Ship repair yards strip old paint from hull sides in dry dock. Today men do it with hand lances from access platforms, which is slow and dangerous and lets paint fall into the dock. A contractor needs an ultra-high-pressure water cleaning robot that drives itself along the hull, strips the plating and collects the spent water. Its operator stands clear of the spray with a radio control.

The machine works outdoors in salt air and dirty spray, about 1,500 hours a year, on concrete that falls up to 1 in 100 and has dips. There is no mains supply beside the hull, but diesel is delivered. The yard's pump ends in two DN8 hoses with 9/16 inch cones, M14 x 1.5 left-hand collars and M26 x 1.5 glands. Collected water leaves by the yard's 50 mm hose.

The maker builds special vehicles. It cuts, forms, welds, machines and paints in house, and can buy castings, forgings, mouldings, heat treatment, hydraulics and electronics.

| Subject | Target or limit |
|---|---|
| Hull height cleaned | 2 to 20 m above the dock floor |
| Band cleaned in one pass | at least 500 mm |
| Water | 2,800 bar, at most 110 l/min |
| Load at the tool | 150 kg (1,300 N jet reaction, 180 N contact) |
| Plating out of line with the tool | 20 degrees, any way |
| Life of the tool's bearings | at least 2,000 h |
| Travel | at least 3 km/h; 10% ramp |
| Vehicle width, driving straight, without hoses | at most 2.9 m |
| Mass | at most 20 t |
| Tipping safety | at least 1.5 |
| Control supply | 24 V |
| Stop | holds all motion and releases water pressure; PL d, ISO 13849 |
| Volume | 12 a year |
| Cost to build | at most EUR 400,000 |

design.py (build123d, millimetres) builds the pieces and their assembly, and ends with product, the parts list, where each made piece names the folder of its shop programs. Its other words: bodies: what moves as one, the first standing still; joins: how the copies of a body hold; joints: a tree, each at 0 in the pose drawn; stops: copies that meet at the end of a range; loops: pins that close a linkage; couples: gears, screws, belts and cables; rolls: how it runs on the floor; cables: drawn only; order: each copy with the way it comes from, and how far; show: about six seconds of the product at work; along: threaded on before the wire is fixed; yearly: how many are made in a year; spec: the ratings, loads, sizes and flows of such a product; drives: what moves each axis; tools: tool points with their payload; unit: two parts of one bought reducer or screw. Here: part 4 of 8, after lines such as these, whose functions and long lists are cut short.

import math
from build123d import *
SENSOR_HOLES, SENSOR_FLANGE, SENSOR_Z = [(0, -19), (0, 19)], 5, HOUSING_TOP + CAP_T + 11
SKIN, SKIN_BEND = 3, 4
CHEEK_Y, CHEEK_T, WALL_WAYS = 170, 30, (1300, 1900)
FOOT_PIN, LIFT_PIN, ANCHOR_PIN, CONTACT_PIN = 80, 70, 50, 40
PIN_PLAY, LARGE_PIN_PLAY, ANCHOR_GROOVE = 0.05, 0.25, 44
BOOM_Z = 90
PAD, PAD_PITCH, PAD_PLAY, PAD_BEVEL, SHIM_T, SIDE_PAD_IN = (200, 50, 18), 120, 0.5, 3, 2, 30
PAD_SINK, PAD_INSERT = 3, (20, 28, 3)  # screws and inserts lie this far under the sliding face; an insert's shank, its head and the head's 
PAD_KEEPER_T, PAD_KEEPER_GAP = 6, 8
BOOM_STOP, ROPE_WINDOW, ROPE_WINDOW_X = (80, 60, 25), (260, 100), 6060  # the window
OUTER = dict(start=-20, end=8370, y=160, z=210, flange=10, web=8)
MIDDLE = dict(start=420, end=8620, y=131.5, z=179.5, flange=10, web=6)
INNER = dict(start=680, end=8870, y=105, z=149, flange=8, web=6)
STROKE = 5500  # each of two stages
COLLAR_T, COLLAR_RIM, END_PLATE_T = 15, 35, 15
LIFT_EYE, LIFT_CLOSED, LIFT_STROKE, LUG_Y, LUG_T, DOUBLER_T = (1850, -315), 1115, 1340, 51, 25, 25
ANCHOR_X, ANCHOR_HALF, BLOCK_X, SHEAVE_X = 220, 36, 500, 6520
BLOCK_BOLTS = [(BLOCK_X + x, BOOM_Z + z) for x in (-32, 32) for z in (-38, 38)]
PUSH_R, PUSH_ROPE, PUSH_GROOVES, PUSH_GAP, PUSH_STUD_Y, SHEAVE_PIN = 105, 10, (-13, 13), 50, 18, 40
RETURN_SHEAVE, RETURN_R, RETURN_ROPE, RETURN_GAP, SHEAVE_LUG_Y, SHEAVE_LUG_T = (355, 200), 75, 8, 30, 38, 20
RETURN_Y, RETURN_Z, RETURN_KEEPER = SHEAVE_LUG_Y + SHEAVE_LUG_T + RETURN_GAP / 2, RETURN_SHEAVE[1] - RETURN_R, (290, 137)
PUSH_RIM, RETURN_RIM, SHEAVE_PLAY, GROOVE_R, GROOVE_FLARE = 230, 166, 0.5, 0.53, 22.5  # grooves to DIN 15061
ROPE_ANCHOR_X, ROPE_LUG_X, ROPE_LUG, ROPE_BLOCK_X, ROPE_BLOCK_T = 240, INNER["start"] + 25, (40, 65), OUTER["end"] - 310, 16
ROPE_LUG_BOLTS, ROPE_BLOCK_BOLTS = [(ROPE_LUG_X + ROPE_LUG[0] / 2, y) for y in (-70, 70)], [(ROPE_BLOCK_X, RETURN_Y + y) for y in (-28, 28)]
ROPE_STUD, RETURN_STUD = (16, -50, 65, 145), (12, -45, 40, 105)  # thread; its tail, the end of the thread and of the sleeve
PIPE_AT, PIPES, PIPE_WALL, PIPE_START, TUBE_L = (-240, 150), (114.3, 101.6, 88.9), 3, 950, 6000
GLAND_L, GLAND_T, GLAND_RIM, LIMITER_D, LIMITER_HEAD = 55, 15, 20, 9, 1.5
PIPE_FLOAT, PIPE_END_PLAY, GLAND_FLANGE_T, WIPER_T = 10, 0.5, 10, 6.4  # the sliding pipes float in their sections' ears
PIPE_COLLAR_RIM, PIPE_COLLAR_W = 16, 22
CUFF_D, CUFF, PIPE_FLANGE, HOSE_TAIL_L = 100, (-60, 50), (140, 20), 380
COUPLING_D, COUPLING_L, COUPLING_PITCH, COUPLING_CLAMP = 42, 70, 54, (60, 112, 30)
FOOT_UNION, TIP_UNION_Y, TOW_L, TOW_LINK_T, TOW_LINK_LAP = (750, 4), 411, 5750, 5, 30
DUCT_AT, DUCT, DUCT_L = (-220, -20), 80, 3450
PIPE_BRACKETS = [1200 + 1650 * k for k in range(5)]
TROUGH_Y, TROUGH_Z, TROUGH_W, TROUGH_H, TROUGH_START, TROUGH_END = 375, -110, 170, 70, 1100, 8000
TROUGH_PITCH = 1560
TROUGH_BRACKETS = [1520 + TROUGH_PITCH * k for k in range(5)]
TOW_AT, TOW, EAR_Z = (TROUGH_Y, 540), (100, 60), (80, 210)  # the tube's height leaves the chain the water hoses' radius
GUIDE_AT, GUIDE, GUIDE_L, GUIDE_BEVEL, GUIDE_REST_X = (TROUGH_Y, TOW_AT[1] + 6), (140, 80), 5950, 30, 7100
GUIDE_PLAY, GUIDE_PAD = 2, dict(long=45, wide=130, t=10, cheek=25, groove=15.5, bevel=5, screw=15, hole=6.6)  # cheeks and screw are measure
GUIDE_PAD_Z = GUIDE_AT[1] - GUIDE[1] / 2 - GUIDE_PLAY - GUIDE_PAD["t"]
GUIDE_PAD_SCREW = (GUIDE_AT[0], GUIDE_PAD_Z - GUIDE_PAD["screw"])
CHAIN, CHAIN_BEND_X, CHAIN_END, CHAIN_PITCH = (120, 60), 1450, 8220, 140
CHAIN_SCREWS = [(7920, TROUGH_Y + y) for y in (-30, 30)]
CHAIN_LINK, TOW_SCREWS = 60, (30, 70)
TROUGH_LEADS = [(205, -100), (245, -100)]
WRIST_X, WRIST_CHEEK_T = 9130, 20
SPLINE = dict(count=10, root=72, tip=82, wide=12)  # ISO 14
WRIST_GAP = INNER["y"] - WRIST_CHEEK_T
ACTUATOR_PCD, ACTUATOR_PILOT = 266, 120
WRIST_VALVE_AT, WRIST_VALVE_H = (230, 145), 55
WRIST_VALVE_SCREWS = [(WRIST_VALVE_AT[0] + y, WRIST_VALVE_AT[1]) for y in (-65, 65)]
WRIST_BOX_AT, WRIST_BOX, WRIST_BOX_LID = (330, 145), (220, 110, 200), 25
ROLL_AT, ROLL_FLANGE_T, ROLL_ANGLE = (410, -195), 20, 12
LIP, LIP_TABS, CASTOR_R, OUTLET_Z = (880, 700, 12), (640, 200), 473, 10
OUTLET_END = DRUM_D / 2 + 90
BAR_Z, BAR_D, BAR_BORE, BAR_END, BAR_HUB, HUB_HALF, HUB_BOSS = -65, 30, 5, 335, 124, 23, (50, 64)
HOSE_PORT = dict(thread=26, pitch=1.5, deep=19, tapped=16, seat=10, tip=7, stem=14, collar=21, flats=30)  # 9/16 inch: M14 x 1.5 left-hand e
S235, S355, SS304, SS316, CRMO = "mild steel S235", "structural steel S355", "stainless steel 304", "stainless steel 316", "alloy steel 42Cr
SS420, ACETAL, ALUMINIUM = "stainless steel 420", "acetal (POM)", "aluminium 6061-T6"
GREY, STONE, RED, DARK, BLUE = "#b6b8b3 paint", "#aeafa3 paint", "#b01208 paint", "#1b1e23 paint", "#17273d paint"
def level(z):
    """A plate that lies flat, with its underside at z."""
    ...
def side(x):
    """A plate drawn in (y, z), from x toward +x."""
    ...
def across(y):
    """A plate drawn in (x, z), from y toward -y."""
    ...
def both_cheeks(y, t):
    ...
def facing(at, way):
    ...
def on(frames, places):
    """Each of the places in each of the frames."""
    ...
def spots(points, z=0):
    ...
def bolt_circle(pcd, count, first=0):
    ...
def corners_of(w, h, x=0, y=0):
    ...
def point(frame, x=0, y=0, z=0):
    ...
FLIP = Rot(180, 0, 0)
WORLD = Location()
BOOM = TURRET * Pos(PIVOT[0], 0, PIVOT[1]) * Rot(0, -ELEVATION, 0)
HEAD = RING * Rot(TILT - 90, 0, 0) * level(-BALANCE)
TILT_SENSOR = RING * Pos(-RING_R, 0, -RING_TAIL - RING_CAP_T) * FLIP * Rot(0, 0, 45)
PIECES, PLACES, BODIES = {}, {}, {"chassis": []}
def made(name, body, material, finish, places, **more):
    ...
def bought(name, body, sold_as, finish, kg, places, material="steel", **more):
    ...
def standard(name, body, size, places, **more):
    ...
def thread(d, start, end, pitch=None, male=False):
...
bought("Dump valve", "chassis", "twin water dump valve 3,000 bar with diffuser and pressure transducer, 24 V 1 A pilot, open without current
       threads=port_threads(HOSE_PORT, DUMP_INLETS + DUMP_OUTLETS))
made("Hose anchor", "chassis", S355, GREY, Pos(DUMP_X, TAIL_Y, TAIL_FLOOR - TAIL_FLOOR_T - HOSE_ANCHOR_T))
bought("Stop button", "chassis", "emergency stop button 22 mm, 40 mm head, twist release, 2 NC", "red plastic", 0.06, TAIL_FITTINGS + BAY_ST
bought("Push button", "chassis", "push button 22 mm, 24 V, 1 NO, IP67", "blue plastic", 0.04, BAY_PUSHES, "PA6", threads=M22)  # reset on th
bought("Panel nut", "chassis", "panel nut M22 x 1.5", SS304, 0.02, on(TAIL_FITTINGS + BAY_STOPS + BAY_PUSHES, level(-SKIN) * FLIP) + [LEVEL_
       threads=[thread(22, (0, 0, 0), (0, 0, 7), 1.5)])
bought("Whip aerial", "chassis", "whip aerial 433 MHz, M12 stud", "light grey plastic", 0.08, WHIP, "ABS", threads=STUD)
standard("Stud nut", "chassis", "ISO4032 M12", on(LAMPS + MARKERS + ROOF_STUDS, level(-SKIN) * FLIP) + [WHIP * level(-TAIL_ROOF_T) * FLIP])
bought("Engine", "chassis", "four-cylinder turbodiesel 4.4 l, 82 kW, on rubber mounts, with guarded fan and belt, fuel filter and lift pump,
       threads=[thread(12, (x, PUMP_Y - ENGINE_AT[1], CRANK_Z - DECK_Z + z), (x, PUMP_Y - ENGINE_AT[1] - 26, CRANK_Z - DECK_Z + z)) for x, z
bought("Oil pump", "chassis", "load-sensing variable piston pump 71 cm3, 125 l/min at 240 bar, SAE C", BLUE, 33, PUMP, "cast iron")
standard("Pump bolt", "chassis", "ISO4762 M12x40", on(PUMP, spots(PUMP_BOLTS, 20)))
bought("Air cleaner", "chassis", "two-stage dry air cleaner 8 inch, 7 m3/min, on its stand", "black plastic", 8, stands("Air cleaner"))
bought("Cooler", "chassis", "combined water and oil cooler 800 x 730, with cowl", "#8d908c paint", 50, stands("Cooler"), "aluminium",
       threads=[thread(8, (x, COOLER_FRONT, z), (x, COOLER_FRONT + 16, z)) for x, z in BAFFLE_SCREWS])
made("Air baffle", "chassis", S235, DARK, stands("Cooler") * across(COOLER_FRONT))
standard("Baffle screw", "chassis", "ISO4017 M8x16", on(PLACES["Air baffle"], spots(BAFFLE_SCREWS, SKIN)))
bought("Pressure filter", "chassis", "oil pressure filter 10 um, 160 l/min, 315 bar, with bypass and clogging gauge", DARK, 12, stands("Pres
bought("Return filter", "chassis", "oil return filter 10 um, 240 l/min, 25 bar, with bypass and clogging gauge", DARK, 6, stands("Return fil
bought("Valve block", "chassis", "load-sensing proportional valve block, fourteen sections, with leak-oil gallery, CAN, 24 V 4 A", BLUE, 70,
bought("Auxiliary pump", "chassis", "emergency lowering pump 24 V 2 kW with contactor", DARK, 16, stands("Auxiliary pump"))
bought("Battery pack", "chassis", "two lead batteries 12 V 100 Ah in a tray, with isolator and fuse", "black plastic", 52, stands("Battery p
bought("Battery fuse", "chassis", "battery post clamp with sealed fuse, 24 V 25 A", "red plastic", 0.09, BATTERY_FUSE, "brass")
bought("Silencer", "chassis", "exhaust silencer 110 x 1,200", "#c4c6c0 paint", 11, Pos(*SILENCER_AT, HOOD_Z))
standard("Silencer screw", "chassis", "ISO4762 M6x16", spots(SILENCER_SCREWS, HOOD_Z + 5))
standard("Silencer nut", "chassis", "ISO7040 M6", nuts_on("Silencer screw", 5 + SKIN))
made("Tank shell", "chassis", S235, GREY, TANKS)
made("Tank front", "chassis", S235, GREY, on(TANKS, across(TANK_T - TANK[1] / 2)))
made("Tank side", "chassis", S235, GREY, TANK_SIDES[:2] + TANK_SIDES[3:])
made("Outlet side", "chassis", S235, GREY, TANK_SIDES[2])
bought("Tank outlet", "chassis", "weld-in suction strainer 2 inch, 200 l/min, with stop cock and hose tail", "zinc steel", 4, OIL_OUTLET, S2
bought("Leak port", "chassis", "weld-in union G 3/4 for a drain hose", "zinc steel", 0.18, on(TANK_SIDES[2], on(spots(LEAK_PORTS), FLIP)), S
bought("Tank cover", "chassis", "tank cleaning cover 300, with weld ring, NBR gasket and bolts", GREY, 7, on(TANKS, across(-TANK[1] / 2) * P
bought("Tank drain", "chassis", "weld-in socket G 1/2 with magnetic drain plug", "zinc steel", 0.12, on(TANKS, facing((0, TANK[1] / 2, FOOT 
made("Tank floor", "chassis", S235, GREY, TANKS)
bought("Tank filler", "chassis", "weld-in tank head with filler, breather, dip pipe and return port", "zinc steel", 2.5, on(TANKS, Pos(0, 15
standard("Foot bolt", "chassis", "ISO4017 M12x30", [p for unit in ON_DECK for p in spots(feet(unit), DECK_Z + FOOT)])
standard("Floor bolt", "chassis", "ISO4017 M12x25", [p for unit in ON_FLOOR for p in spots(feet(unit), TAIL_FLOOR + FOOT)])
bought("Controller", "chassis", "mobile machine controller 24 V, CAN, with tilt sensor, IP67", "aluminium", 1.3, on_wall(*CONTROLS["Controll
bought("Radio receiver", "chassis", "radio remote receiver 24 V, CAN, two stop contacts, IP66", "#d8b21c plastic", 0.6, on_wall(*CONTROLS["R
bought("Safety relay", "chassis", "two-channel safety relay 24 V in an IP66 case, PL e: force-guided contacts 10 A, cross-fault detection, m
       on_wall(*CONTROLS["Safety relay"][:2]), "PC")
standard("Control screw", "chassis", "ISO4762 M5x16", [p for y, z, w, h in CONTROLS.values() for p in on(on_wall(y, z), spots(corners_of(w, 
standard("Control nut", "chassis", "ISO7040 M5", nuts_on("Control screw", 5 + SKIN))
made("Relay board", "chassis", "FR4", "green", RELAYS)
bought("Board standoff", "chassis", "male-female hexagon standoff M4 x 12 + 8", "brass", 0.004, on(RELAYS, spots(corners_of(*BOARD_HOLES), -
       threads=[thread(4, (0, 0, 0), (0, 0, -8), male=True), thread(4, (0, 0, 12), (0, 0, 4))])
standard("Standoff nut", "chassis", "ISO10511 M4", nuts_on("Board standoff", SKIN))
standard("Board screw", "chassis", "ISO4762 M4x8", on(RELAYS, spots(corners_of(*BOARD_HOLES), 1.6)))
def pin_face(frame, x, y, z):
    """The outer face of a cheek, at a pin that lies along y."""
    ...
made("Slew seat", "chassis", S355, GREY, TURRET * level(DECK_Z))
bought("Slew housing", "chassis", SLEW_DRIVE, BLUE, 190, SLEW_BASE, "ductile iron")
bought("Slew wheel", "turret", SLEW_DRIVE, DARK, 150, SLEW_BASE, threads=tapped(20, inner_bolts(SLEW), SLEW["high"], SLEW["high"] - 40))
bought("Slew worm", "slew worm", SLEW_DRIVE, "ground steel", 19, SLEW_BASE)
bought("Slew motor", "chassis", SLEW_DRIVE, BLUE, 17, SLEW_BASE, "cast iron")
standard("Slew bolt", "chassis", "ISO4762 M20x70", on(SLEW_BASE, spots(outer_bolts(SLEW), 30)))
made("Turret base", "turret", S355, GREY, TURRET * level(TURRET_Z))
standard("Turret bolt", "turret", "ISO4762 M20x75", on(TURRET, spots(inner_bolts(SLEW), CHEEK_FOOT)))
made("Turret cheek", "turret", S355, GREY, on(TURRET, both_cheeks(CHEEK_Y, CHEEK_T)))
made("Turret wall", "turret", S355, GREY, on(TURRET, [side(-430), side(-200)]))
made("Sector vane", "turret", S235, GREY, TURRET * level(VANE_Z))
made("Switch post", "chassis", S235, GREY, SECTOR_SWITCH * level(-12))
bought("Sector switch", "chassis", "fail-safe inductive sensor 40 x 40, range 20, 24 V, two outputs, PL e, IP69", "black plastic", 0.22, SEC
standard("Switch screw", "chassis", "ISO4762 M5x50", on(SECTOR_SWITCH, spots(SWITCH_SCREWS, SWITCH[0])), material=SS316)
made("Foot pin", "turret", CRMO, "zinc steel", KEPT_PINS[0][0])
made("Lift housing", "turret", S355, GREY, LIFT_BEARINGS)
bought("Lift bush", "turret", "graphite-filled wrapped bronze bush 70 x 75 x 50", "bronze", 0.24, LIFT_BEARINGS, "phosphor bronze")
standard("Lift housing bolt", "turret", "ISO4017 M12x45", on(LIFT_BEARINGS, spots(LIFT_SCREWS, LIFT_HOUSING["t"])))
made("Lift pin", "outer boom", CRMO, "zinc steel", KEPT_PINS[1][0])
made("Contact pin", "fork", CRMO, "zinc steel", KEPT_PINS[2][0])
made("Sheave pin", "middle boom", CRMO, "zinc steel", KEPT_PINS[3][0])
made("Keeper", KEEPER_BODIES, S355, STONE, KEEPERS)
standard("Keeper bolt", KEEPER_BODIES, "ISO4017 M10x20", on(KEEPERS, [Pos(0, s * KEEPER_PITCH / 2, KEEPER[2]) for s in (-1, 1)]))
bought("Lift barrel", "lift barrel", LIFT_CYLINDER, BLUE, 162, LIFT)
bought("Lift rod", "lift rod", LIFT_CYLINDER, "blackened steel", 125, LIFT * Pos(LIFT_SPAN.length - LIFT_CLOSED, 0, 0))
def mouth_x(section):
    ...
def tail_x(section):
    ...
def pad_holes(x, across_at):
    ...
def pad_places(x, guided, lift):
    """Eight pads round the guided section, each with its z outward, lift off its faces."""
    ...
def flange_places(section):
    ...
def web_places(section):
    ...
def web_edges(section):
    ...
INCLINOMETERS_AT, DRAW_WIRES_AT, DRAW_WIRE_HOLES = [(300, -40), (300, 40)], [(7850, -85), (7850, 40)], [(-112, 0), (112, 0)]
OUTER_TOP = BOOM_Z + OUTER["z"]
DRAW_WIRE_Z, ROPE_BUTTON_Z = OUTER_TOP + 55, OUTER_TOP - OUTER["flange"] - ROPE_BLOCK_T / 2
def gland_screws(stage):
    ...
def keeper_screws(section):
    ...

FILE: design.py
def make_boom_stop():
    return blank(0, BOOM_STOP[0], -BOOM_STOP[1] / 2, BOOM_STOP[1] / 2, BOOM_STOP[2])


def make_foot_boss():
    half = CHEEK_Y - 0.5
    with BuildPart() as boss:
        turned((87, -half), (138, -half), (140, 1 - half), (140, half - 1), (138, half), (87, half), (85, half - 1), (85, half - 80), (82, half - 80), (82, 80 - half), (85, 80 - half), (85, 1 - half))
    return boss.part


def make_foot_bush():
    return sleeve(FOOT_PIN, 85, -80, 0)


def make_anchor_boss():
    return sleeve(ANCHOR_PIN, 80, ANCHOR_HALF + 0.5, OUTER["y"] + 5, 1)


def make_anchor_pin():
    """A set screw in the rod's eye stands in its groove."""
    half, d = OUTER["y"] + 5, pin_size(ANCHOR_PIN)
    with BuildPart() as pin:
        turned((0, -half), (d - 4, -half), (d, 2 - half), (d, -6.5), (ANCHOR_GROOVE, -6.5), (ANCHOR_GROOVE, 6.5), (d, 6.5), (d, half - 2), (d - 4, half), (0, half))
    return pin.part


def make_lift_lug():
    (x, z), belly = LIFT_EYE, BOOM_Z - OUTER["z"] - DOUBLER_T
    with BuildPart() as lug:
        with BuildSketch():
            add(outline((x - 220, belly), (x - 85, z - 75, 60), (x + 80, z - 75, 70), (x + 100, belly)))
            holes(LIFT_PIN, [LIFT_EYE])
            holes(10, keeper_holes(LIFT_PIN, *LIFT_EYE))
        extrude(amount=LUG_T)
    return lug.part


def make_lift_doubler():
    with BuildPart() as plate:
        block(860, 2720, 10 - OUTER["y"], OUTER["y"] - 10, 0, DOUBLER_T, 20)
    return plate.part


def make_lift_rib():
    belly = BOOM_Z - OUTER["z"] - DOUBLER_T
    with BuildPart() as rib:
        extrude(outline((-145, belly), (-145, belly - 25), (-85, belly - 110, 10), (85, belly - 110, 10), (145, belly - 25), (145, belly)), amount=20)
    return rib.part


TELESCOPE_GLAND = BLOCK_X - 60
TELESCOPE_FLOOR = TELESCOPE_GLAND + 200 + STROKE
FORK_KEEPER_HOLES = [((x, -PUSH_GAP / 2 - SHEAVE_LUG_T, z), (x, -PUSH_GAP / 2, z)) for x, z in keeper_holes(SHEAVE_PIN, SHEAVE_X, BOOM_Z)]


def make_telescope_barrel():
    """Cylinder 110/80, rod toward the boom's foot, with a mounting block at its gland and a sheave fork on skids at its base."""
    wall, floor = MIDDLE["y"] - MIDDLE["web"], web_edges(INNER)[0] + PAD_PLAY
    with BuildPart() as barrel:
        rod(130, (TELESCOPE_GLAND, 0, BOOM_Z), (SHEAVE_X - 155, 0, BOOM_Z))
        block(TELESCOPE_GLAND, BLOCK_X + 60, -wall, wall, BOOM_Z - 70, BOOM_Z + 70)
        for y in (-PUSH_GAP / 2 - SHEAVE_LUG_T, PUSH_GAP / 2):
            block(SHEAVE_X - 165, SHEAVE_X + 105, y, y + SHEAVE_LUG_T, floor, BOOM_Z + 105)
        for x, z in bolt_circle(PUSH_RIM + 16, 4, -45)[:2]:  # these bars keep the ropes in their grooves
            rod(12, (SHEAVE_X + x, -PUSH_GAP / 2, BOOM_Z + z), (SHEAVE_X + x, PUSH_GAP / 2, BOOM_Z + z))
        block(TELESCOPE_GLAND, BLOCK_X + 60, RETURN_Y - 7, RETURN_Y + 7, RETURN_Z - 7, BOOM_Z + 70, mode=Mode.SUBTRACT)  # way for the return rope
        bore(110, (TELESCOPE_GLAND + 120, 0, BOOM_Z), (TELESCOPE_FLOOR, 0, BOOM_Z))
        bore(80.1, (TELESCOPE_GLAND, 0, BOOM_Z), (TELESCOPE_GLAND + 120, 0, BOOM_Z))
        bore(SHEAVE_PIN, (SHEAVE_X, -PUSH_GAP, BOOM_Z), (SHEAVE_X, PUSH_GAP, BOOM_Z))
        for ends in FORK_KEEPER_HOLES:
            bore(10, *ends)
        for s in (-1, 1):
            for x, z in BLOCK_BOLTS:
                bore(20, (x, s * wall, z), (x, s * (wall - 40), z))
    return barrel.part


def make_telescope_rod():
    with BuildPart() as piston:
        rod(109.9, (TELESCOPE_FLOOR - 80, 0, BOOM_Z), (TELESCOPE_FLOOR, 0, BOOM_Z))
        rod(80, (ANCHOR_X + 70, 0, BOOM_Z), (TELESCOPE_FLOOR, 0, BOOM_Z))
        rod(70, (ANCHOR_X, 0, BOOM_Z), (ANCHOR_X + 70, 0, BOOM_Z))
        rod(100, (ANCHOR_X, -ANCHOR_HALF, BOOM_Z), (ANCHOR_X, ANCHOR_HALF, BOOM_Z))
        bore(ANCHOR_PIN, (ANCHOR_X, -ANCHOR_HALF, BOOM_Z), (ANCHOR_X, ANCHOR_HALF, BOOM_Z))
        bore(12, (ANCHOR_X - 50, 0, BOOM_Z), (ANCHOR_X, 0, BOOM_Z))
    return piston.part


def sheave_profile(rim, seat, gap):
    half = (gap - SHEAVE_PLAY) / 2
    return [(seat + 1, -half), (rim - 2, -half), (rim, 1 - half), (rim, half - 1), (rim - 2, half), (seat + 1, half), (seat, half - 0.5), (seat, 0.5 - half)]


PUSH_PROFILE, RETURN_PROFILE = sheave_profile(PUSH_RIM, SHEAVE_PIN + 4, PUSH_GAP), sheave_profile(RETURN_RIM, 28, RETURN_GAP)


def sheave(profile, pitch_r, rope, grooves):
    """Its grooves have round floors and flared flanks."""
    radius, flare, beyond = GROOVE_R * rope, math.radians(GROOVE_FLARE), pitch_r + rope + 1
    apex = pitch_r - rope / 2 + radius - radius / math.sin(flare)
    half = (beyond - apex) * math.tan(flare)
    with BuildPart() as wheel:
        turned(*profile)
        for z in grooves:
            turned((2 * apex, z, radius), (2 * beyond, z - half), (2 * beyond, z + half), mode=Mode.SUBTRACT)
    return wheel.part


def make_push_sheave():
    return sheave(PUSH_PROFILE, PUSH_R, PUSH_ROPE, PUSH_GROOVES)


def make_return_sheave():
    """Its rim runs 7 under the outer section's back, and still 2 with the thinnest shim and the tail pads worn out."""
    return sheave(RETURN_PROFILE, RETURN_R, RETURN_ROPE, [0])


def make_push_bush():
    return sleeve(SHEAVE_PIN, SHEAVE_PIN + 4, -20, 20)


def make_small_bush():
    return sleeve(25, 28, -12.5, 12.5)


def make_sheave_pin():
    return kept_pin(SHEAVE_PIN, PUSH_GAP + 2 * SHEAVE_LUG_T + 4)


def make_return_sheave_screw():
    return shoulder_screw(RETURN_GAP + SHEAVE_LUG_T)


def sheave_lug(pin, keeper):
    """One of the two plates between which the return sheave runs."""
    (x, z), top = RETURN_KEEPER, web_edges(MIDDLE)[1]
    with BuildPart() as lug:
        with BuildSketch():
            add(outline((x + 25, top, 20), (x - 15, z + 60), (x - 15, z - 15, 12), (x + 20, z - 15), (x + 110, 170), (575, 170, 20), (575, top)))
            holes(pin, [RETURN_SHEAVE])
            holes(keeper, [RETURN_KEEPER])
        extrude(amount=SHEAVE_LUG_T)
    return lug.part


def make_sheave_lug():
    return sheave_lug(20, 8)


def make_sheave_cheek():
    return sheave_lug(25, 9)


def make_keeper_spacer():
    return sleeve(8.4, 12, -RETURN_GAP, 0)


def make_rope_lug():
    """A bar across the inner section's tail. The push ropes draw it against its notches in the webs; its bolts only keep it there."""
    floor = web_edges(INNER)[0]
    with BuildPart() as lug:
        block(ROPE_LUG_X, ROPE_LUG_X + ROPE_LUG[0], -INNER["y"], INNER["y"], floor, floor + ROPE_LUG[1])
        for y in (-PUSH_STUD_Y, PUSH_STUD_Y):
            bore(ROPE_STUD[0] + 1, (ROPE_LUG_X, y, BOOM_Z - PUSH_R), (ROPE_LUG_X + ROPE_LUG[0], y, BOOM_Z - PUSH_R))
        drilled(12, ROPE_LUG_BOLTS, floor, floor + 25)
        drilled(10.2, ROPE_LUG_BOLTS, floor, floor + 31)
    return lug.part


def make_return_lug():
    """Welded into an upper corner of the inner section's tail."""
    wall, top = INNER["y"] - INNER["web"], web_edges(INNER)[1]
    with BuildPart() as lug:
        with BuildSketch():
            add(outline((wall, top), (58, top), (58, RETURN_Z + 5), (72, RETURN_Z - 25), (wall, RETURN_Z - 25)))
            holes(RETURN_STUD[0] + 1, [(RETURN_Y, RETURN_Z)])
        extrude(amount=SHEAVE_LUG_T)
    return lug.part


def rope_stud(rope, d, tail, neck, end):
    with BuildPart() as stud:
        rod(d, (0, 0, tail), (0, 0, neck))
        rod(2 * rope, (0, 0, neck), (0, 0, end))
        hexagon(d / 2, tail, tail + d / 2, Mode.SUBTRACT)  # a key keeps the rope from twisting
    return stud.part


def stud_thread(d, tail, neck, _):
    return [thread(d, (0, 0, neck), (0, 0, tail), male=True)]


def stud_nuts(seat, d, grip):
    """A nut and its lock nut take the rope's pull; a third clamps the stud in its plate."""
    return on(seat * FLIP, [level(0), level(NUT_HEIGHTS[d])]) + [seat * level(grip)]


def make_rope_stud():
    return rope_stud(PUSH_ROPE, *ROPE_STUD)


def make_return_stud():
    return rope_stud(RETURN_ROPE, *RETURN_STUD)


def make_rope_button():
    return sleeve(RETURN_ROPE, 2 * RETURN_ROPE, 0, 30)


def make_rope_block():
    """The return rope's button lies in its keyhole."""
    x, y, neck, half = ROPE_BLOCK_X, RETURN_Y, RETURN_ROPE / 2 + 0.5, RETURN_ROPE + 0.2
    flank = lambda s: [(x + 50, y + s * 45, 8), (x - 40, y + s * 45, 8), (x - 40, y + s * neck), (x, y + s * neck), (x, y + s * half), (x + 30.4, y + s * half)]
    with BuildPart() as plate:
        with BuildSketch():
            add(outline(*flank(1), *reversed(flank(-1))))
            holes(12, ROPE_BLOCK_BOLTS)
        extrude(amount=ROPE_BLOCK_T)
    return plate.part


def make_rope_anchor():
    half = OUTER["y"] - OUTER["web"]
    with BuildPart() as plate:
        with BuildSketch():
            span(-half, half, BOOM_Z + PUSH_R - 35, web_edges(OUTER)[1])
            holes(ROPE_STUD[0] + 1, [(y, BOOM_Z + PUSH_R) for y in (-PUSH_STUD_Y, PUSH_STUD_Y)])
        extrude(amount=LUG_T)
    return plate.part


def make_draw_wire_sensor():
    with BuildPart() as sensor:
        block(-100, 100, -58, 58, 0, 110, 25)
        block(-124, 124, -20, 20, 0, 6, 6)
        drilled(9, DRAW_WIRE_HOLES, 0, 6)
    return sensor.part


def make_wire_eye():
    return eye_bolt(6, 17, 16, 13)


def along_y(x, y, z):
    return BOOM * Pos(x, y, z) * Rot(-90, 0, 0)


MOUTH_PADS = pad_places(mouth_x(OUTER), MIDDLE, PAD_PLAY) + pad_places(mouth_x(MIDDLE), INNER, PAD_PLAY)
TAIL_PADS = pad_places(tail_x(MIDDLE), MIDDLE, SHIM_T) + pad_places(tail_x(INNER), INNER, SHIM_T)
PAD_WALLS = [section[plate] for section in (OUTER, MIDDLE) for plate in ["flange"] * 4 + ["web"] * 4]
TELESCOPE_CYLINDER = "hydraulic cylinder 110/80 x 5500, hollow rod, balance valve, 240 bar"
SHEAVES = [along_y(SHEAVE_X, 0, BOOM_Z), along_y(RETURN_SHEAVE[0], RETURN_Y, RETURN_SHEAVE[1])]
made("Outer belly", "outer boom", S355, STONE, flange_places(OUTER)[0])
made("Outer back", "outer boom", S355, STONE, flange_places(OUTER)[1])
made("Outer web", "outer boom", S355, STONE, web_places(OUTER))
made("Outer collar", "outer boom", S355, STONE, BOOM * side(OUTER["end"] - COLLAR_T))
made("Middle flange", "middle boom", S355, STONE, flange_places(MIDDLE))
made("Middle web", "middle boom", S355, STONE, web_places(MIDDLE))
made("Middle collar", "middle boom", S355, STONE, BOOM * side(MIDDLE["end"] - COLLAR_T))
made("Inner flange", "inner boom", S355, STONE, flange_places(INNER))
made("Inner web", "inner boom", S355, STONE, web_places(INNER))
made("Inner end plate", "inner boom", S355, STONE, BOOM * side(INNER["end"]))
made("Mouth pad", ["outer boom", "middle boom"], ACETAL, "white plastic", MOUTH_PADS)
bought("Pad insert", ["outer boom", "middle boom"], "headed knurled threaded insert M12, 20 x 15, stainless", SS304, 0.03, on(MOUTH_PADS, spots(pad_holes(0, [0]))), SS304,
       threads=[thread(12, (0, 0, PAD[2]), (0, 0, PAD_SINK))])
PAD_KEEPERS = [on(BOOM * side(section["end"]) * Pos(0, BOOM_Z), [WORLD, Rot(0, 0, 180)]) for section in (OUTER, MIDDLE)]
made("Outer pad keeper", "outer boom", S355, STONE, PAD_KEEPERS[0])
made("Middle pad keeper", "middle boom", S355, STONE, PAD_KEEPERS[1])
standard("Pad keeper bolt", ["outer boom", "middle boom"], "ISO4017 M8x20",
         [p for keepers, section in zip(PAD_KEEPERS, (OUTER, MIDDLE)) for p in on(keepers, spots(keeper_screws(section), PAD_KEEPER_T))])
made("Tail pad", ["middle boom", "inner boom"], ACETAL, "white plastic", TAIL_PADS)
made("Pad shim", ["outer boom", "middle boom", "middle boom", "inner boom"], SS304, SS304, on(MOUTH_PADS, level(PAD[2])) + on(TAIL_PADS, level(-SHIM_T)))
PAD_BOLTS = [p for pad, wall in zip(MOUTH_PADS, PAD_WALLS) for p in on(pad, spots(pad_holes(0, [0]), PAD[2] + SHIM_T + wall))]
standard("Mouth pad bolt", ["outer boom", "middle boom"], "ISO4017 M12x25", PAD_BOLTS[:8] + PAD_BOLTS[16:24])
standard("Short pad bolt", ["outer boom", "middle boom"], "ISO4017 M12x22", PAD_BOLTS[8:16] + PAD_BOLTS[24:])
made("Boom stop", ["middle boom", "inner boom"], S355, STONE, [pin_face(BOOM, around["end"] + 2, s * section["y"], BOOM_Z) for around, section in ((OUTER, MIDDLE), (MIDDLE, INNER)) for s in (-1, 1)])
standard("Tail pad screw", ["middle boom", "inner boom"], "ISO10642 M8x25", on(TAIL_PADS, spots(pad_holes(0, [0]), PAD[2] - PAD_SINK)))
made("Foot boss", "outer boom", S355, STONE, along_y(0, 0, 0))
bought("Foot bush", "outer boom", "graphite-filled wrapped bronze bush 80 x 85 x 80", "bronze", 0.45, [pin_face(BOOM, 0, s * (CHEEK_Y - 0.5), 0) for s in (-1, 1)], "phosphor bronze")
made("Anchor boss", "outer boom", S355, STONE, [BOOM * Pos(ANCHOR_X, 0, BOOM_Z) * Rot(turn, 0, 0) for turn in (90, -90)])
made("Anchor pin", "outer boom", CRMO, "zinc steel", along_y(ANCHOR_X, 0, BOOM_Z))
standard("Anchor set screw", "outer boom", "ISO4026 M12x30", BOOM * facing((ANCHOR_X - ANCHOR_GROOVE / 2 - 30, 0, BOOM_Z), (-1, 0, 0)))
made("Lift doubler", "outer boom", S355, STONE, BOOM * level(BOOM_Z - OUTER["z"] - DOUBLER_T))
made("Lift lug", "outer boom", S355, STONE, on(BOOM, both_cheeks(LUG_Y, LUG_T)))
made("Lift rib", "outer boom", S355, STONE, BOOM * side(LIFT_EYE[0] + 100))
bought("Telescope barrel", "middle boom", TELESCOPE_CYLINDER, DARK, 223, BOOM,
       threads=[thread(20, (x, s * (MIDDLE["y"] - MIDDLE["web"]), z), (x, s * (MIDDLE["y"] - MIDDLE["web"] - 40), z)) for s in (-1, 1) for x, z in BLOCK_BOLTS]
       + [thread(10, *ends) for ends in FORK_KEEPER_HOLES])
bought("Telescope rod", "outer boom", TELESCOPE_CYLINDER, "chrome", 125, BOOM, threads=[thread(12, (ANCHOR_X - 50, 0, BOOM_Z), (ANCHOR_X - ANCHOR_PIN / 2, 0, BOOM_Z))])
standard("Block bolt", "middle boom", "ISO4017 M20x40", [pin_face(BOOM, x, s * MIDDLE["y"], z) for s in (-1, 1) for x, z in BLOCK_BOLTS])
made("Push sheave", "push sheave", "steel C45", "zinc steel", SHEAVES[0])
made("Return sheave", "return sheave", "steel C45", "zinc steel", SHEAVES[1])
bought("Push bush", "push sheave", "graphite-filled wrapped bronze bush 40 x 44 x 40", "bronze", 0.08, SHEAVES[0], "phosphor bronze")
bought("Small bush", "return sheave", "graphite-filled wrapped bronze bush 25 x 28 x 25", "bronze", 0.02, SHEAVES[1], "phosphor bronze")
bought("Return sheave screw", "middle boom", "shoulder screw 25 x 50, M20, ISO 7379, zinc flake", "zinc steel", 0.36, SHEAVES[1] * level(-RETURN_GAP / 2), threads=SHOULDER_THREAD)
made("Sheave lug", "middle boom", S355, STONE, BOOM * across(RETURN_Y - RETURN_GAP / 2))
made("Sheave cheek", "middle boom", S355, STONE, BOOM * across(RETURN_Y + RETURN_GAP / 2 + SHEAVE_LUG_T))
standard("Rope keeper", "middle boom", "ISO4762 M8x65", along_y(RETURN_KEEPER[0], RETURN_Y + RETURN_GAP / 2 + SHEAVE_LUG_T, RETURN_KEEPER[1]))

bought("Keeper spacer", "middle boom", "steel spacer sleeve 8.4 x 12 x 30", "zinc steel", 0.014, on(PLACES["Rope keeper"], level(-SHEAVE_LUG_T)))
ROPE_SEATS = [BOOM * side(x) * Pos(y, BOOM_Z + z) for x, z in ((ROPE_ANCHOR_X, PUSH_R), (ROPE_LUG_X, -PUSH_R)) for y in (-PUSH_STUD_Y, PUSH_STUD_Y)]
RETURN_SEAT = BOOM * side(INNER["start"] + SHEAVE_LUG_T) * Pos(RETURN_Y, RETURN_Z) * FLIP
made("Rope anchor", "outer boom", S355, STONE, BOOM * side(ROPE_ANCHOR_X))
bought("Rope stud", ["outer boom", "inner boom"], "swaged stud terminal M16 for 10 mm rope", "zinc steel", 0.35, ROPE_SEATS, threads=stud_thread(*ROPE_STUD))
standard("Rope nut", ["outer boom", "inner boom"], "ISO4032 M16", [p for seat, grip in zip(ROPE_SEATS, [LUG_T] * 2 + [ROPE_LUG[0]] * 2) for p in stud_nuts(seat, 16, grip)])
made("Rope lug", "inner boom", S355, STONE, BOOM)
standard("Rope lug bolt", "inner boom", "ISO4017 M12x30", on(BOOM, on(spots(ROPE_LUG_BOLTS, BOOM_Z - INNER["z"]), FLIP)))
made("Return lug", "inner boom", S355, STONE, BOOM * side(INNER["start"]))
bought("Return stud", "inner boom", "swaged stud terminal M12 for 8 mm rope", "zinc steel", 0.17, RETURN_SEAT, threads=stud_thread(*RETURN_STUD))
standard("Return nut", "inner boom", "ISO4032 M12", stud_nuts(RETURN_SEAT, 12, SHEAVE_LUG_T))
made("Rope block", "outer boom", S355, STONE, BOOM * level(web_edges(OUTER)[1] - ROPE_BLOCK_T))
bought("Rope button", "outer boom", "swaged steel button for 8 mm rope", "zinc steel", 0.035, BOOM * side(ROPE_BLOCK_X) * Pos(RETURN_Y, ROPE_BUTTON_Z))
standard("Rope block bolt", "outer boom", "ISO4017 M12x25", on(BOOM, spots(ROPE_BLOCK_BOLTS, OUTER_TOP)))
bought("Inclinometer", ["outer boom", "outer boom", "ring"], "two-axis inclination sensor 24 V, CAN, IP69", "black plastic", 0.06, on(BOOM, spots(INCLINOMETERS_AT, OUTER_TOP)) + [TILT_SENSOR], "PBT-GF30")
standard("Sensor screw", ["chassis"] * 4 + ["outer boom", "outer boom", "ring"], "ISO4762 M4x12", on(PLACES["Angle sensor"] + PLACES["Inclinometer"], spots(SENSOR_HOLES, SENSOR_FLANGE)), material=SS316)
bought("Draw wire sensor", "outer boom", "draw-wire length sensor 15 m, 24 V, CAN", STONE, 3.2, on(BOOM, spots(DRAW_WIRES_AT, OUTER_TOP)), "aluminium")
standard("Draw wire screw", "outer boom", "ISO4762 M8x16", on(PLACES["Draw wire sensor"], spots(DRAW_WIRE_HOLES, 6)))
WIRE_EYES = [BOOM * facing((x, y, DRAW_WIRE_Z), (-1, 0, 0)) for x, (_, y) in zip((MIDDLE["end"] - COLLAR_T, INNER["end"]), DRAW_WIRES_AT)]
bought("Wire eye", ["middle boom", "inner boom"], "eye bolt M6, A4", SS316, 0.03, WIRE_EYES, SS316, threads=[thread(6, (0, 0, 0), (0, 0, -13), male=True)])


# ---------------------------------------------------------------- suction pipe, hose duct and hose chain

OUTER_PIPE_L = (OUTER["end"] - PIPE_START) / 2  # two lengths, butt-welded
PIPE_ENDS = (OUTER["end"], MIDDLE["end"] + PIPE_END_PLAY + GLAND_FLANGE_T, INNER["end"] + 110)
TOW_END = INNER["end"] - 220
TOW_START = TOW_END - TOW_L
GUIDE_START = MIDDLE["end"] - COLLAR_T - GUIDE_L
GUIDE_HOLES = [TOW_START - GUIDE_START + z for z in TOW_SCREWS]  # the chain end is screwed on through these


def suction_pipe(stage, length):
    return sleeve(PIPES[stage] - 2 * PIPE_WALL, PIPES[stage], -length, 0)


def make_outer_pipe():
    return suction_pipe(0, OUTER_PIPE_L)


def make_middle_pipe():
    return suction_pipe(1, TUBE_L)


def make_inner_pipe():
    return suction_pipe(2, TUBE_L)


def make_pipe_flange():
    return sleeve(PIPES[2] + 0.4, PIPE_FLANGE[0], 0, PIPE_FLANGE[1])


def make_hose_tail():
    return suction_pipe(2, HOSE_TAIL_L)


def make_hose_cuff():
    """Screwed onto the end of a suction hose, and stretched over a pipe that ends at z = 0."""
    (back, front), grip = CUFF, PIPES[2] - 1
    with BuildPart() as cuff:
        turned((grip, back), (CUFF_D, back), (CUFF_D, front), (PIPES[2], front), (PIPES[2], 0), (grip, 0))
    return cuff.part


def make_hose_clamp():
    middle = CUFF[0] / 2
    with BuildPart() as clamp:
        add(sleeve(CUFF_D - 1.5, CUFF_D + 3, middle - 15, middle + 15))
        rod(14, (-28, CUFF_D / 2 + 7, middle), (28, CUFF_D / 2 + 7, middle))  # its bolt
    return clamp.part


def pipe_gland(stage):
    """Guides the next smaller pipe, and holds its lip seal. It slips into its own pipe, and is screwed to that one's collar or flange."""
    inside, spigot, flange = PIPES[stage + 1] + 1, PIPES[stage] - 2 * PIPE_WALL - 1.2, round(PIPES[stage]) + 2 * GLAND_RIM
    with BuildPart() as gland:
        turned((inside, -GLAND_L), (spigot - 1, -GLAND_L), (spigot, 1 - GLAND_L), (spigot, 0), (flange, 0), (flange, GLAND_T - 1), (flange - 2, GLAND_T), (PIPES[stage] + 1, GLAND_T),
               (PIPES[stage], GLAND_T - 0.5), (PIPES[stage], GLAND_T - WIPER_T), (inside, GLAND_T - WIPER_T))
        drilled(LIMITER_D, gland_screws(stage), 0, GLAND_T)
    return gland.part


def make_gland_sleeve():
    """Takes its screw's preload, so that the acetal doesn't creep."""
    with BuildPart() as limiter:
        turned((6.6, -GLAND_T), (LIMITER_D - 0.1, -GLAND_T), (LIMITER_D - 0.1, 0), (14, 0), (14, LIMITER_HEAD), (6.6, LIMITER_HEAD))
    return limiter.part


def make_outer_gland():
    return pipe_gland(0)


def make_middle_gland():
    return pipe_gland(1)


def make_outer_wiper():
    return lip_seal(PIPES[1], PIPES[0], WIPER_T, dust_lip=True)


def make_middle_wiper():
    return lip_seal(PIPES[2], PIPES[1], WIPER_T, dust_lip=True)


def make_gland_flange():
    with BuildPart() as flange:
        add(sleeve(PIPES[1] + 0.4, round(PIPES[1]) + 2 * GLAND_RIM, -GLAND_FLANGE_T, 0))
        drilled(6, gland_screws(1), -GLAND_FLANGE_T, 0)
    return flange.part


def pipe_cushion(stage):
    """Soft sponge between a sliding pipe and its ear: the pipe lines up with its gland, though play, welding and wear put the section 5 off."""
    return sleeve(PIPES[stage], PIPES[stage] + 2 * PIPE_FLOAT, 0, COLLAR_T)


def make_middle_cushion():
    return pipe_cushion(1)


def make_inner_cushion():
    return pipe_cushion(2)


def pipe_collar(stage):
    """The ear pushes and draws the pipe by it. Its two halves and their screws are drawn as one"""
    return sleeve(PIPES[stage], PIPES[stage] + 2 * PIPE_COLLAR_RIM, PIPE_END_PLAY, PIPE_END_PLAY + PIPE_COLLAR_W, 1)


def make_middle_pipe_collar():
    return pipe_collar(1)


def make_inner_pipe_collar():
    return pipe_collar(2)


def make_hose_duct():
    return box_tube(DUCT, DUCT, 3, DUCT_L)


def make_pipe_bracket():
    (y, z), reach = PIPE_AT, PIPES[0] / 2 + 16
    with BuildPart() as bracket:
        with BuildSketch():
            add(outline((-OUTER["y"], z + reach), (y - reach, z + reach, 50), (y - reach, z - reach, 50), (DUCT_AT[0] - 58, DUCT_AT[1] - 58, 15), (-OUTER["y"], DUCT_AT[1] - 58)))
            holes(PIPES[0] + 0.4, [PIPE_AT])
            with Locations(DUCT_AT):
                RectangleRounded(DUCT + 0.4, DUCT + 0.4, 6, mode=Mode.SUBTRACT)
        extrude(amount=8)
    return bracket.part


def make_trough_bracket():
    near, far = TROUGH_Y - TROUGH_W / 2, TROUGH_Y + TROUGH_W / 2
    with BuildPart() as bracket:
        extrude(outline((OUTER["y"], BOOM_Z), (OUTER["y"], TROUGH_Z - 10), (near - 60, TROUGH_Z - 35, 20), (far + 10, TROUGH_Z - 22, 8), (far + 10, TROUGH_Z), (near, TROUGH_Z),
                        (near, TROUGH_Z + 60), (OUTER["y"] + 15, BOOM_Z)), amount=10)
        drilled(20, TROUGH_LEADS, 0, 10)
    return bracket.part


TROUGH_JOINT = TROUGH_BRACKETS[2] + 5  # two lengths meet on the middle bracket


def chain_trough(start, end):
    near, far, top = TROUGH_Y - TROUGH_W / 2, TROUGH_Y + TROUGH_W / 2, TROUGH_Z + TROUGH_H
    with BuildPart() as trough:
        with BuildSketch(Plane.YZ.offset(start)):
            add(folded([(near, top), (near, TROUGH_Z), (far, TROUGH_Z), (far, top)], SKIN, SKIN_BEND))
        extrude(amount=end - start)
        with BuildSketch(Plane.XY.offset(TROUGH_Z)):
            with Locations((TROUGH_BRACKETS[0] - 180, TROUGH_Y), *[(x + TROUGH_PITCH / 2 - 30 + 280 * k, TROUGH_Y) for x in TROUGH_BRACKETS[:-1] for k in range(-2, 3)]):
                RectangleRounded(195, 80, 20)
        extrude(amount=SKIN, mode=Mode.SUBTRACT)
        drilled(6.6, CHAIN_SCREWS, TROUGH_Z, TROUGH_Z + SKIN)
    return trough.part


def make_lower_trough():
    return chain_trough(TROUGH_START, TROUGH_JOINT)


def make_upper_trough():
    return chain_trough(TROUGH_JOINT, TROUGH_END)


CHAIN_FLOOR, CHAIN_TOP = TROUGH_Z + SKIN, TOW_AT[1] + CHAIN[1] / 2


def make_hose_chain():
    """Its last link is pinned to the chain end, which the tow tube draws; the links are drawn as one piece that stays as it lies with the boom closed"""

    def loop(inset):
        low, high, deep = CHAIN_FLOOR + inset, CHAIN_TOP - inset, CHAIN[1] - 2 * inset
        back = CHAIN_BEND_X - (high - low) / 2
        return Plane.XZ.offset(-TROUGH_Y) * folded([(TOW_START - CHAIN_LINK, high), (back, high), (back, low), (CHAIN_END, low)], deep, (high - low) / 2 - deep - 5)

    with BuildPart() as chain:
        extrude(loop(0), amount=CHAIN[0] / 2, both=True)
        extrude(loop(6), amount=CHAIN[0] / 2 - 10, both=True, mode=Mode.SUBTRACT)
        with BuildSketch(Plane.XY.offset(CHAIN_FLOOR)):
            with Locations(*[(x, TROUGH_Y) for x in range(CHAIN_BEND_X + 60, CHAIN_SCREWS[0][0] - 60, CHAIN_PITCH)]):
                Rectangle(50, CHAIN[0] - 30)
        extrude(amount=CHAIN_TOP - CHAIN_FLOOR, mode=Mode.SUBTRACT)
        block(TROUGH_END + 30, CHAIN_END, TROUGH_Y, TROUGH_Y + CHAIN[0] / 2 - 10, CHAIN_FLOOR, CHAIN_FLOOR + 6, mode=Mode.SUBTRACT)  # the water hoses come in from below
        drilled(6.6, CHAIN_SCREWS, CHAIN_FLOOR, CHAIN_FLOOR + 6)
        drilled(20, CHAIN_SCREWS, CHAIN_FLOOR + 10, CHAIN_FLOOR + CHAIN[1])
    return chain.part


def make_tow_tube():
    with BuildPart() as tube:
        add(box_tube(*TOW, 3, TOW_L))
        for z in TOW_SCREWS:
            bore(9, (0, 0, z), (0, TOW[1], z))
    return tube.part


def make_chain_end():
    """A steel end link, with a tongue that is screwed under the tow tube's top."""
    under = TOW[1] / 2 - 3
    with BuildPart() as link:
        block(-CHAIN[0] / 2, CHAIN[0] / 2, -CHAIN[1] / 2, CHAIN[1] / 2, -CHAIN_LINK, 0)
        block(3 - TOW[0] / 2, TOW[0] / 2 - 3, -under, under - 6, -CHAIN_LINK, 0, 3, Mode.SUBTRACT)
        block(-12, 12, under - 6, under, 0, TOW_SCREWS[1] + 15)
        for z in TOW_SCREWS:
            bore(8, (0, 0, z), (0, under, z))
    return link.part


def make_tow_link():
    """Ties the tow tube to the end plate, and leaves the water hoses' glands open to a spanner."""
    y, z = TOW[0] / 2, TOW[1] / 2
    with BuildPart() as link:
        extrude(folded([(-10, -z), (-y, -z), (-y, z), (-10, z)], TOW_LINK_T, TOW_LINK_T), amount=INNER["end"] - TOW_END + TOW_LINK_LAP)
    return link.part


def make_union_shelf():
    return blank(FOOT_UNION[0] - 20, FOOT_UNION[0] + 20, DUCT_AT[0] - COUPLING_CLAMP[1] / 2, -OUTER["y"], 10)


UNION_MOUTHS = [turn * level(COUPLING_L / 2) for turn in (FLIP, WORLD)]

def make_hose_coupling():
    with BuildPart() as union:
        hexagon(36, -COUPLING_L / 2, COUPLING_L / 2)
        Cylinder(COUPLING_D / 2, COUPLING_CLAMP[2])
        Cylinder(BAR_BORE / 2, COUPLING_L, mode=Mode.SUBTRACT)
        for mouth in UNION_MOUTHS:
            add(mouth * cone_port(HOSE_PORT), mode=Mode.SUBTRACT)
    return union.part


def make_coupling_clamp():
    with BuildPart() as clamp:
        with BuildSketch():
            Rectangle(*COUPLING_CLAMP[:2])
            holes(COUPLING_D, [(0, s * COUPLING_PITCH / 2) for s in (-1, 1)])
        extrude(amount=COUPLING_CLAMP[2] / 2, both=True)
    return clamp.part


def make_hose_guard():
    """Shields the hoses where they cross under the belly."""
    x, belly, end = 8080, BOOM_Z - OUTER["z"], OUTER["end"]
    with BuildPart() as guard:
        extrude(Plane.XZ * folded([(x, belly), (x, belly - 105), (end, belly - 105)], 6, 8), amount=300, both=True)
        extrude(outline((x, 50), (x + 170, 50, 40), (end - 40, -40, 15), (end, -40), (end, 260), (end - 40, 260, 15), (x + 60, 160, 40), (x, 160)), amount=300, both=True, mode=Mode.INTERSECT)
    return guard.part


def make_chain_guide():
    """Travels with the middle section, and bears the tow tube and the chain's upper run. Its bevelled tail rides up onto the rest's pad."""
    with BuildPart() as guide:
        with Locations(level(-GUIDE[1])):
            add(box_tube(*GUIDE, 3, GUIDE_L + GUIDE[1]))
        split(bisect_by=Plane.XY.rotated((-GUIDE_BEVEL, 0, 0)))
        for z in GUIDE_HOLES:
            bore(18, (0, 0, z), (0, GUIDE[1], z))
    return guide.part


def make_guide_rest():
    (low, high), top, far = web_edges(OUTER), GUIDE_PAD_Z, GUIDE_AT[0] + GUIDE[0] / 2 + 10
    with BuildPart() as rest:
        extrude(outline((OUTER["y"], low + 10), (OUTER["y"] + 15, low + 10), (far, top - 35, 10), (far, top), (far - GUIDE[0] - 40, top, 20), (OUTER["y"] + 15, high - 10), (OUTER["y"], high - 10)),
                amount=COLLAR_T)
        drilled(90, [(245, 205), (305, 370)], 0, COLLAR_T)
        drilled(GUIDE_PAD["hole"], [GUIDE_PAD_SCREW], 0, COLLAR_T)
    return rest.part


def make_guide_pad():
    """The chain's guide slides on it. It sits astride a plate's edge, which bears the load; a cross screw keeps it there."""
    half, wide, groove = (GUIDE_PAD[size] / 2 for size in ("long", "wide", "groove"))
    with BuildPart() as pad:
        block(-half, half, -wide, wide, -GUIDE_PAD["cheek"], GUIDE_PAD["t"])
        chamfer(pad.edges().filter_by(Axis.Y).group_by(Axis.Z)[-1], GUIDE_PAD["bevel"])
        block(-groove, groove, -wide, wide, -GUIDE_PAD["cheek"], 0, mode=Mode.SUBTRACT)
        bore(GUIDE_PAD["hole"], (-half, 0, -GUIDE_PAD["screw"]), (half, 0, -GUIDE_PAD["screw"]))
    return pad.part


def along_boom(x, at):
    return BOOM * side(x) * Pos(*at)


made("Outer pipe", "outer boom", S235, STONE, [along_boom(PIPE_START, PIPE_AT) * Rot(0, 180, 0), along_boom(PIPE_ENDS[0], PIPE_AT)])
made("Middle pipe", "middle boom", SS304, SS304, along_boom(PIPE_ENDS[1], PIPE_AT))
made("Inner pipe", "inner boom", SS304, SS304, along_boom(PIPE_ENDS[2], PIPE_AT))
PIPE_FOOT = along_boom(PIPE_START, PIPE_AT) * Rot(0, 180, 0)
made("Pipe flange", "outer boom", S235, STONE, PIPE_FOOT)
made("Hose tail", "outer boom", S235, STONE, PIPE_FOOT * level(HOSE_TAIL_L))
made("Outer gland", "outer boom", ACETAL, "grey plastic", along_boom(PIPE_ENDS[0], PIPE_AT))
made("Middle gland", "middle boom", ACETAL, "grey plastic", along_boom(PIPE_ENDS[1], PIPE_AT))
bought("Outer wiper", "outer boom", "double-lip wiper seal 4 x 4.5 x 0.25 inch, metal case", "black rubber", 0.04, along_boom(PIPE_ENDS[0] + GLAND_T - WIPER_T, PIPE_AT), "rubber NBR")
bought("Middle wiper", "middle boom", "double-lip wiper seal 3.5 x 4 x 0.25 inch, metal case", "black rubber", 0.035, along_boom(PIPE_ENDS[1] + GLAND_T - WIPER_T, PIPE_AT), "rubber NBR")
PIPE_EARS = [along_boom(x, PIPE_AT) for x in (MIDDLE["end"] - COLLAR_T, INNER["end"])]
made("Gland flange", "middle boom", SS304, SS304, along_boom(PIPE_ENDS[1], PIPE_AT))
made("Middle cushion", "middle boom", "foam", "black rubber", PIPE_EARS[0])
made("Inner cushion", "inner boom", "foam", "black rubber", PIPE_EARS[1])
bought("Middle pipe collar", "middle boom", "two-piece clamp collar 4 inch, stainless", SS304, 1, PIPE_EARS[0] * FLIP, SS304)
bought("Inner pipe collar", "inner boom", "two-piece clamp collar 3.5 inch, stainless", SS304, 0.9, on(PIPE_EARS[1], [FLIP, level(END_PLATE_T)]), SS304)
bought("Gland sleeve", ["outer boom", "middle boom"], "headed compression limiter sleeve for M6, 9 x 15", SS304, 0.005,
       [p for stage in (0, 1) for p in on(along_boom(PIPE_ENDS[stage], PIPE_AT), spots(gland_screws(stage), GLAND_T))], SS304)
standard("Gland screw", ["outer boom", "middle boom"], "ISO4762 M6x25", on(PLACES["Gland sleeve"], level(LIMITER_HEAD)), material=SS316)
made("Hose duct", "outer boom", S235, STONE, [along_boom(PIPE_START + k * DUCT_L, DUCT_AT) for k in (0, 1)])
made("Pipe bracket", "outer boom", S235, STONE, [BOOM * side(x) for x in PIPE_BRACKETS])
made("Trough bracket", "outer boom", S235, STONE, [BOOM * side(x) for x in TROUGH_BRACKETS])
made("Lower trough", "outer boom", S235, GREY, BOOM)
made("Upper trough", "outer boom", S235, GREY, BOOM)
bought("Hose chain", "outer boom", "energy chain 120 x 60, R 300, 9.1 m", "black plastic", 26, BOOM, "PA6-GF30")
standard("Chain screw", "outer boom", "ISO4762 M6x20", on(BOOM, spots(CHAIN_SCREWS, CHAIN_FLOOR + 6)))
standard("Chain nut", "outer boom", "ISO7040 M6", on(BOOM, on(spots(CHAIN_SCREWS, TROUGH_Z), FLIP)))
made("Tow tube", "inner boom", S235, STONE, along_boom(TOW_START, TOW_AT))
bought("Chain end", "inner boom", "steel end link for energy chain 120 x 60", "zinc steel", 1.3, along_boom(TOW_START, TOW_AT),
       threads=[thread(8, (0, TOW[1] / 2 - 3, z), (0, TOW[1] / 2 - 9, z)) for z in TOW_SCREWS])
standard("Tow screw", "inner boom", "ISO7380 M8x10", on(along_boom(TOW_START, TOW_AT), [facing((0, TOW[1] / 2, z), (0, 1, 0)) for z in TOW_SCREWS]))
made("Hose guard", "outer boom", S235, STONE, BOOM)
COUPLING_CLAMPS = [along_boom(FOOT_UNION[0], (DUCT_AT[0], FOOT_UNION[1])) * Rot(0, 0, 90), along_boom(INNER["end"] + END_PLATE_T + COUPLING_CLAMP[2] / 2, (TIP_UNION_Y, TOW_AT[1]))]
FOOT_COUPLINGS, COUPLINGS = ([clamp * Pos(0, s * COUPLING_PITCH / 2) for s in (-1, 1)] for clamp in COUPLING_CLAMPS)
made("Tow link", "inner boom", S235, STONE, along_boom(TOW_END - TOW_LINK_LAP, TOW_AT))
made("Union shelf", "outer boom", S235, STONE, BOOM * level(FOOT_UNION[1] + COUPLING_CLAMP[0] / 2))
bought("Coupling clamp", ["outer boom", "inner boom"], "weld-on twin pipe clamp 42", STONE, 0.9, COUPLING_CLAMPS, S235)
bought("Hose coupling", ["outer boom", "inner boom"], "straight coupling 3,000 bar, two 9/16 inch cone-and-thread ports M26 x 1.5", SS316, 0.52, FOOT_COUPLINGS + COUPLINGS, SS316,
       threads=port_threads(HOSE_PORT, UNION_MOUTHS))
SUCTION_ENDS = {"Suction outlet-1": ("head", HEAD * facing((0, OUTLET_END, OUTLET_Z), (0, 1, 0))), "Inner pipe-1": ("inner boom", along_boom(PIPE_ENDS[2], PIPE_AT)),
                "Hose tail-1": ("outer boom", PIPE_FOOT * level(HOSE_TAIL_L)), "Separator elbow-2": ("chassis", ELBOWS[1] * ELBOW_END),
                "Separator elbow-1": ("chassis", ELBOWS[0] * ELBOW_END), "Blower-1": ("chassis", stands("Blower") * level(BLOWER_INLET))}
CUFF_BODIES, CUFFS = map(list, zip(*SUCTION_ENDS.values()))
bought("Hose cuff", CUFF_BODIES, "screw-on rubber cuff for 89 mm suction hose", "#d9d7d2 rubber", 0.2, CUFFS, "rubber EPDM")
bought("Hose clamp", CUFF_BODIES, "bolted hose clamp 98 to 103", "blackened steel", 0.25, CUFFS, SS304)
made("Chain guide", "middle boom", S235, STONE, along_boom(GUIDE_START, GUIDE_AT))
made("Guide rest", "outer boom", S355, STONE, BOOM * side(GUIDE_REST_X))
GUIDE_PADS = [BOOM * Pos(x + COLLAR_T / 2, GUIDE_AT[0], GUIDE_PAD_Z) for x in (GUIDE_REST_X, OUTER["end"] - COLLAR_T)]
made("Guide pad", "outer boom", ACETAL, "white plastic", GUIDE_PADS)
standard("Guide pad screw", "outer boom", "ISO4762 M6x55", on(GUIDE_PADS, facing((GUIDE_PAD["long"] / 2, 0, -GUIDE_PAD["screw"]), (1, 0, 0))))
standard("Guide pad lock nut", "outer boom", "ISO7040 M6", nuts_on("Guide pad screw", GUIDE_PAD["long"]))


# ---------------------------------------------------------------- wrist

ACTUATOR_BOLTS = bolt_circle(ACTUATOR_PCD, 12, 15)
FLANGE_X = ROLL_AT[0] - ROLL_FLANGE_T
KNUCKLE_LINE = [(FLANGE_X, ROLL_AT[1] + 140), (20, 115), (-105, 50), (-105, -55), (FLANGE_X, ROLL_AT[1] - 100)]


def wrist_cheek(centre, screws=()):
    start, half = INNER["end"] + END_PLATE_T - WRIST_X, INNER["z"]
    with BuildPart() as cheek:
        with BuildSketch():
            span(start, 0, -half, half)
            Circle(half)
            holes(centre, [(0, 0)])
            if screws:
                holes(12, screws)
        extrude(amount=WRIST_CHEEK_T)
    return cheek.part


def make_bearing_cheek():
    return wrist_cheek(65)


def make_actuator_cheek():
    return wrist_cheek(ACTUATOR_PILOT, ACTUATOR_BOLTS)


def make_wrist_bush():
    return sleeve(60, 65, -WRIST_CHEEK_T, 0)

def make_pitch_case():
    neck = SPLINE["tip"] + 0.1
    with BuildPart() as case:
        turned((neck, -15), (ACTUATOR_PILOT - 0.1, -15), (ACTUATOR_PILOT - 0.1, 0), (296, 0), (296, 22), (236, 22), (236, 240, 14), (0, 240), (0, 200.05), (190.1, 200.05), (190.1, 39.95), (neck, 39.95))
        drilled(13.5, ACTUATOR_BOLTS, 0, 22)
        block(-22, 22, -160, -105, 90, 200, 5)  # holding valve
    return case.part


def spline_corners(play=0):
    half, root = SPLINE["wide"] / 2 - play, SPLINE["root"] / 2 - 2
    tip = math.sqrt(SPLINE["tip"] ** 2 / 4 - half ** 2) - 5 * play
    return [point(Rot(0, 0, 360 * k / SPLINE["count"]), x, y)[:2] for k in range(SPLINE["count"]) for x, y in ((root, -half), (tip, -half), (tip, half), (root, half))]


def make_pitch_shaft():
    hub_end, root, end = -WRIST_CHEEK_T - 2 * WRIST_GAP + 2, SPLINE["root"] - 0.03, -2 * INNER["y"] - 4
    with BuildPart() as shaft:
        turned((0, end), (56, end), (59.95, end + 2), (59.95, hub_end), (root, hub_end), (root, -16), (SPLINE["tip"], -16), (SPLINE["tip"], 40), (190, 40), (190, 200), (0, 200))
        extrude(level(hub_end) * outline(*spline_corners(0.02)), amount=-hub_end)
    return shaft.part


def make_wrist_valve():
    y, z = WRIST_VALVE_AT
    with BuildPart() as valves:
        block(y - 80, y + 80, z - 50, z + 50, 0, WRIST_VALVE_H, 4)
        for at in corners_of(50, 50, y, z):
            rod(36, (*at, WRIST_VALVE_H), (*at, WRIST_VALVE_H + 38))  # solenoids
        for s in (-1, 1):
            rod(30, (y - 62, z + 30 * s, WRIST_VALVE_H), (y - 62, z + 30 * s, WRIST_VALVE_H + 38))  # poppet valves in the contact arm's lines
        drilled(9, WRIST_VALVE_SCREWS, 0, WRIST_VALVE_H)
    return valves.part


WRIST_BOX_PLUGS = [(WRIST_BOX_AT[0] + WRIST_BOX[0] / 2 + 25, WRIST_BOX_AT[1] + z, -40) for z in (35, 0)]
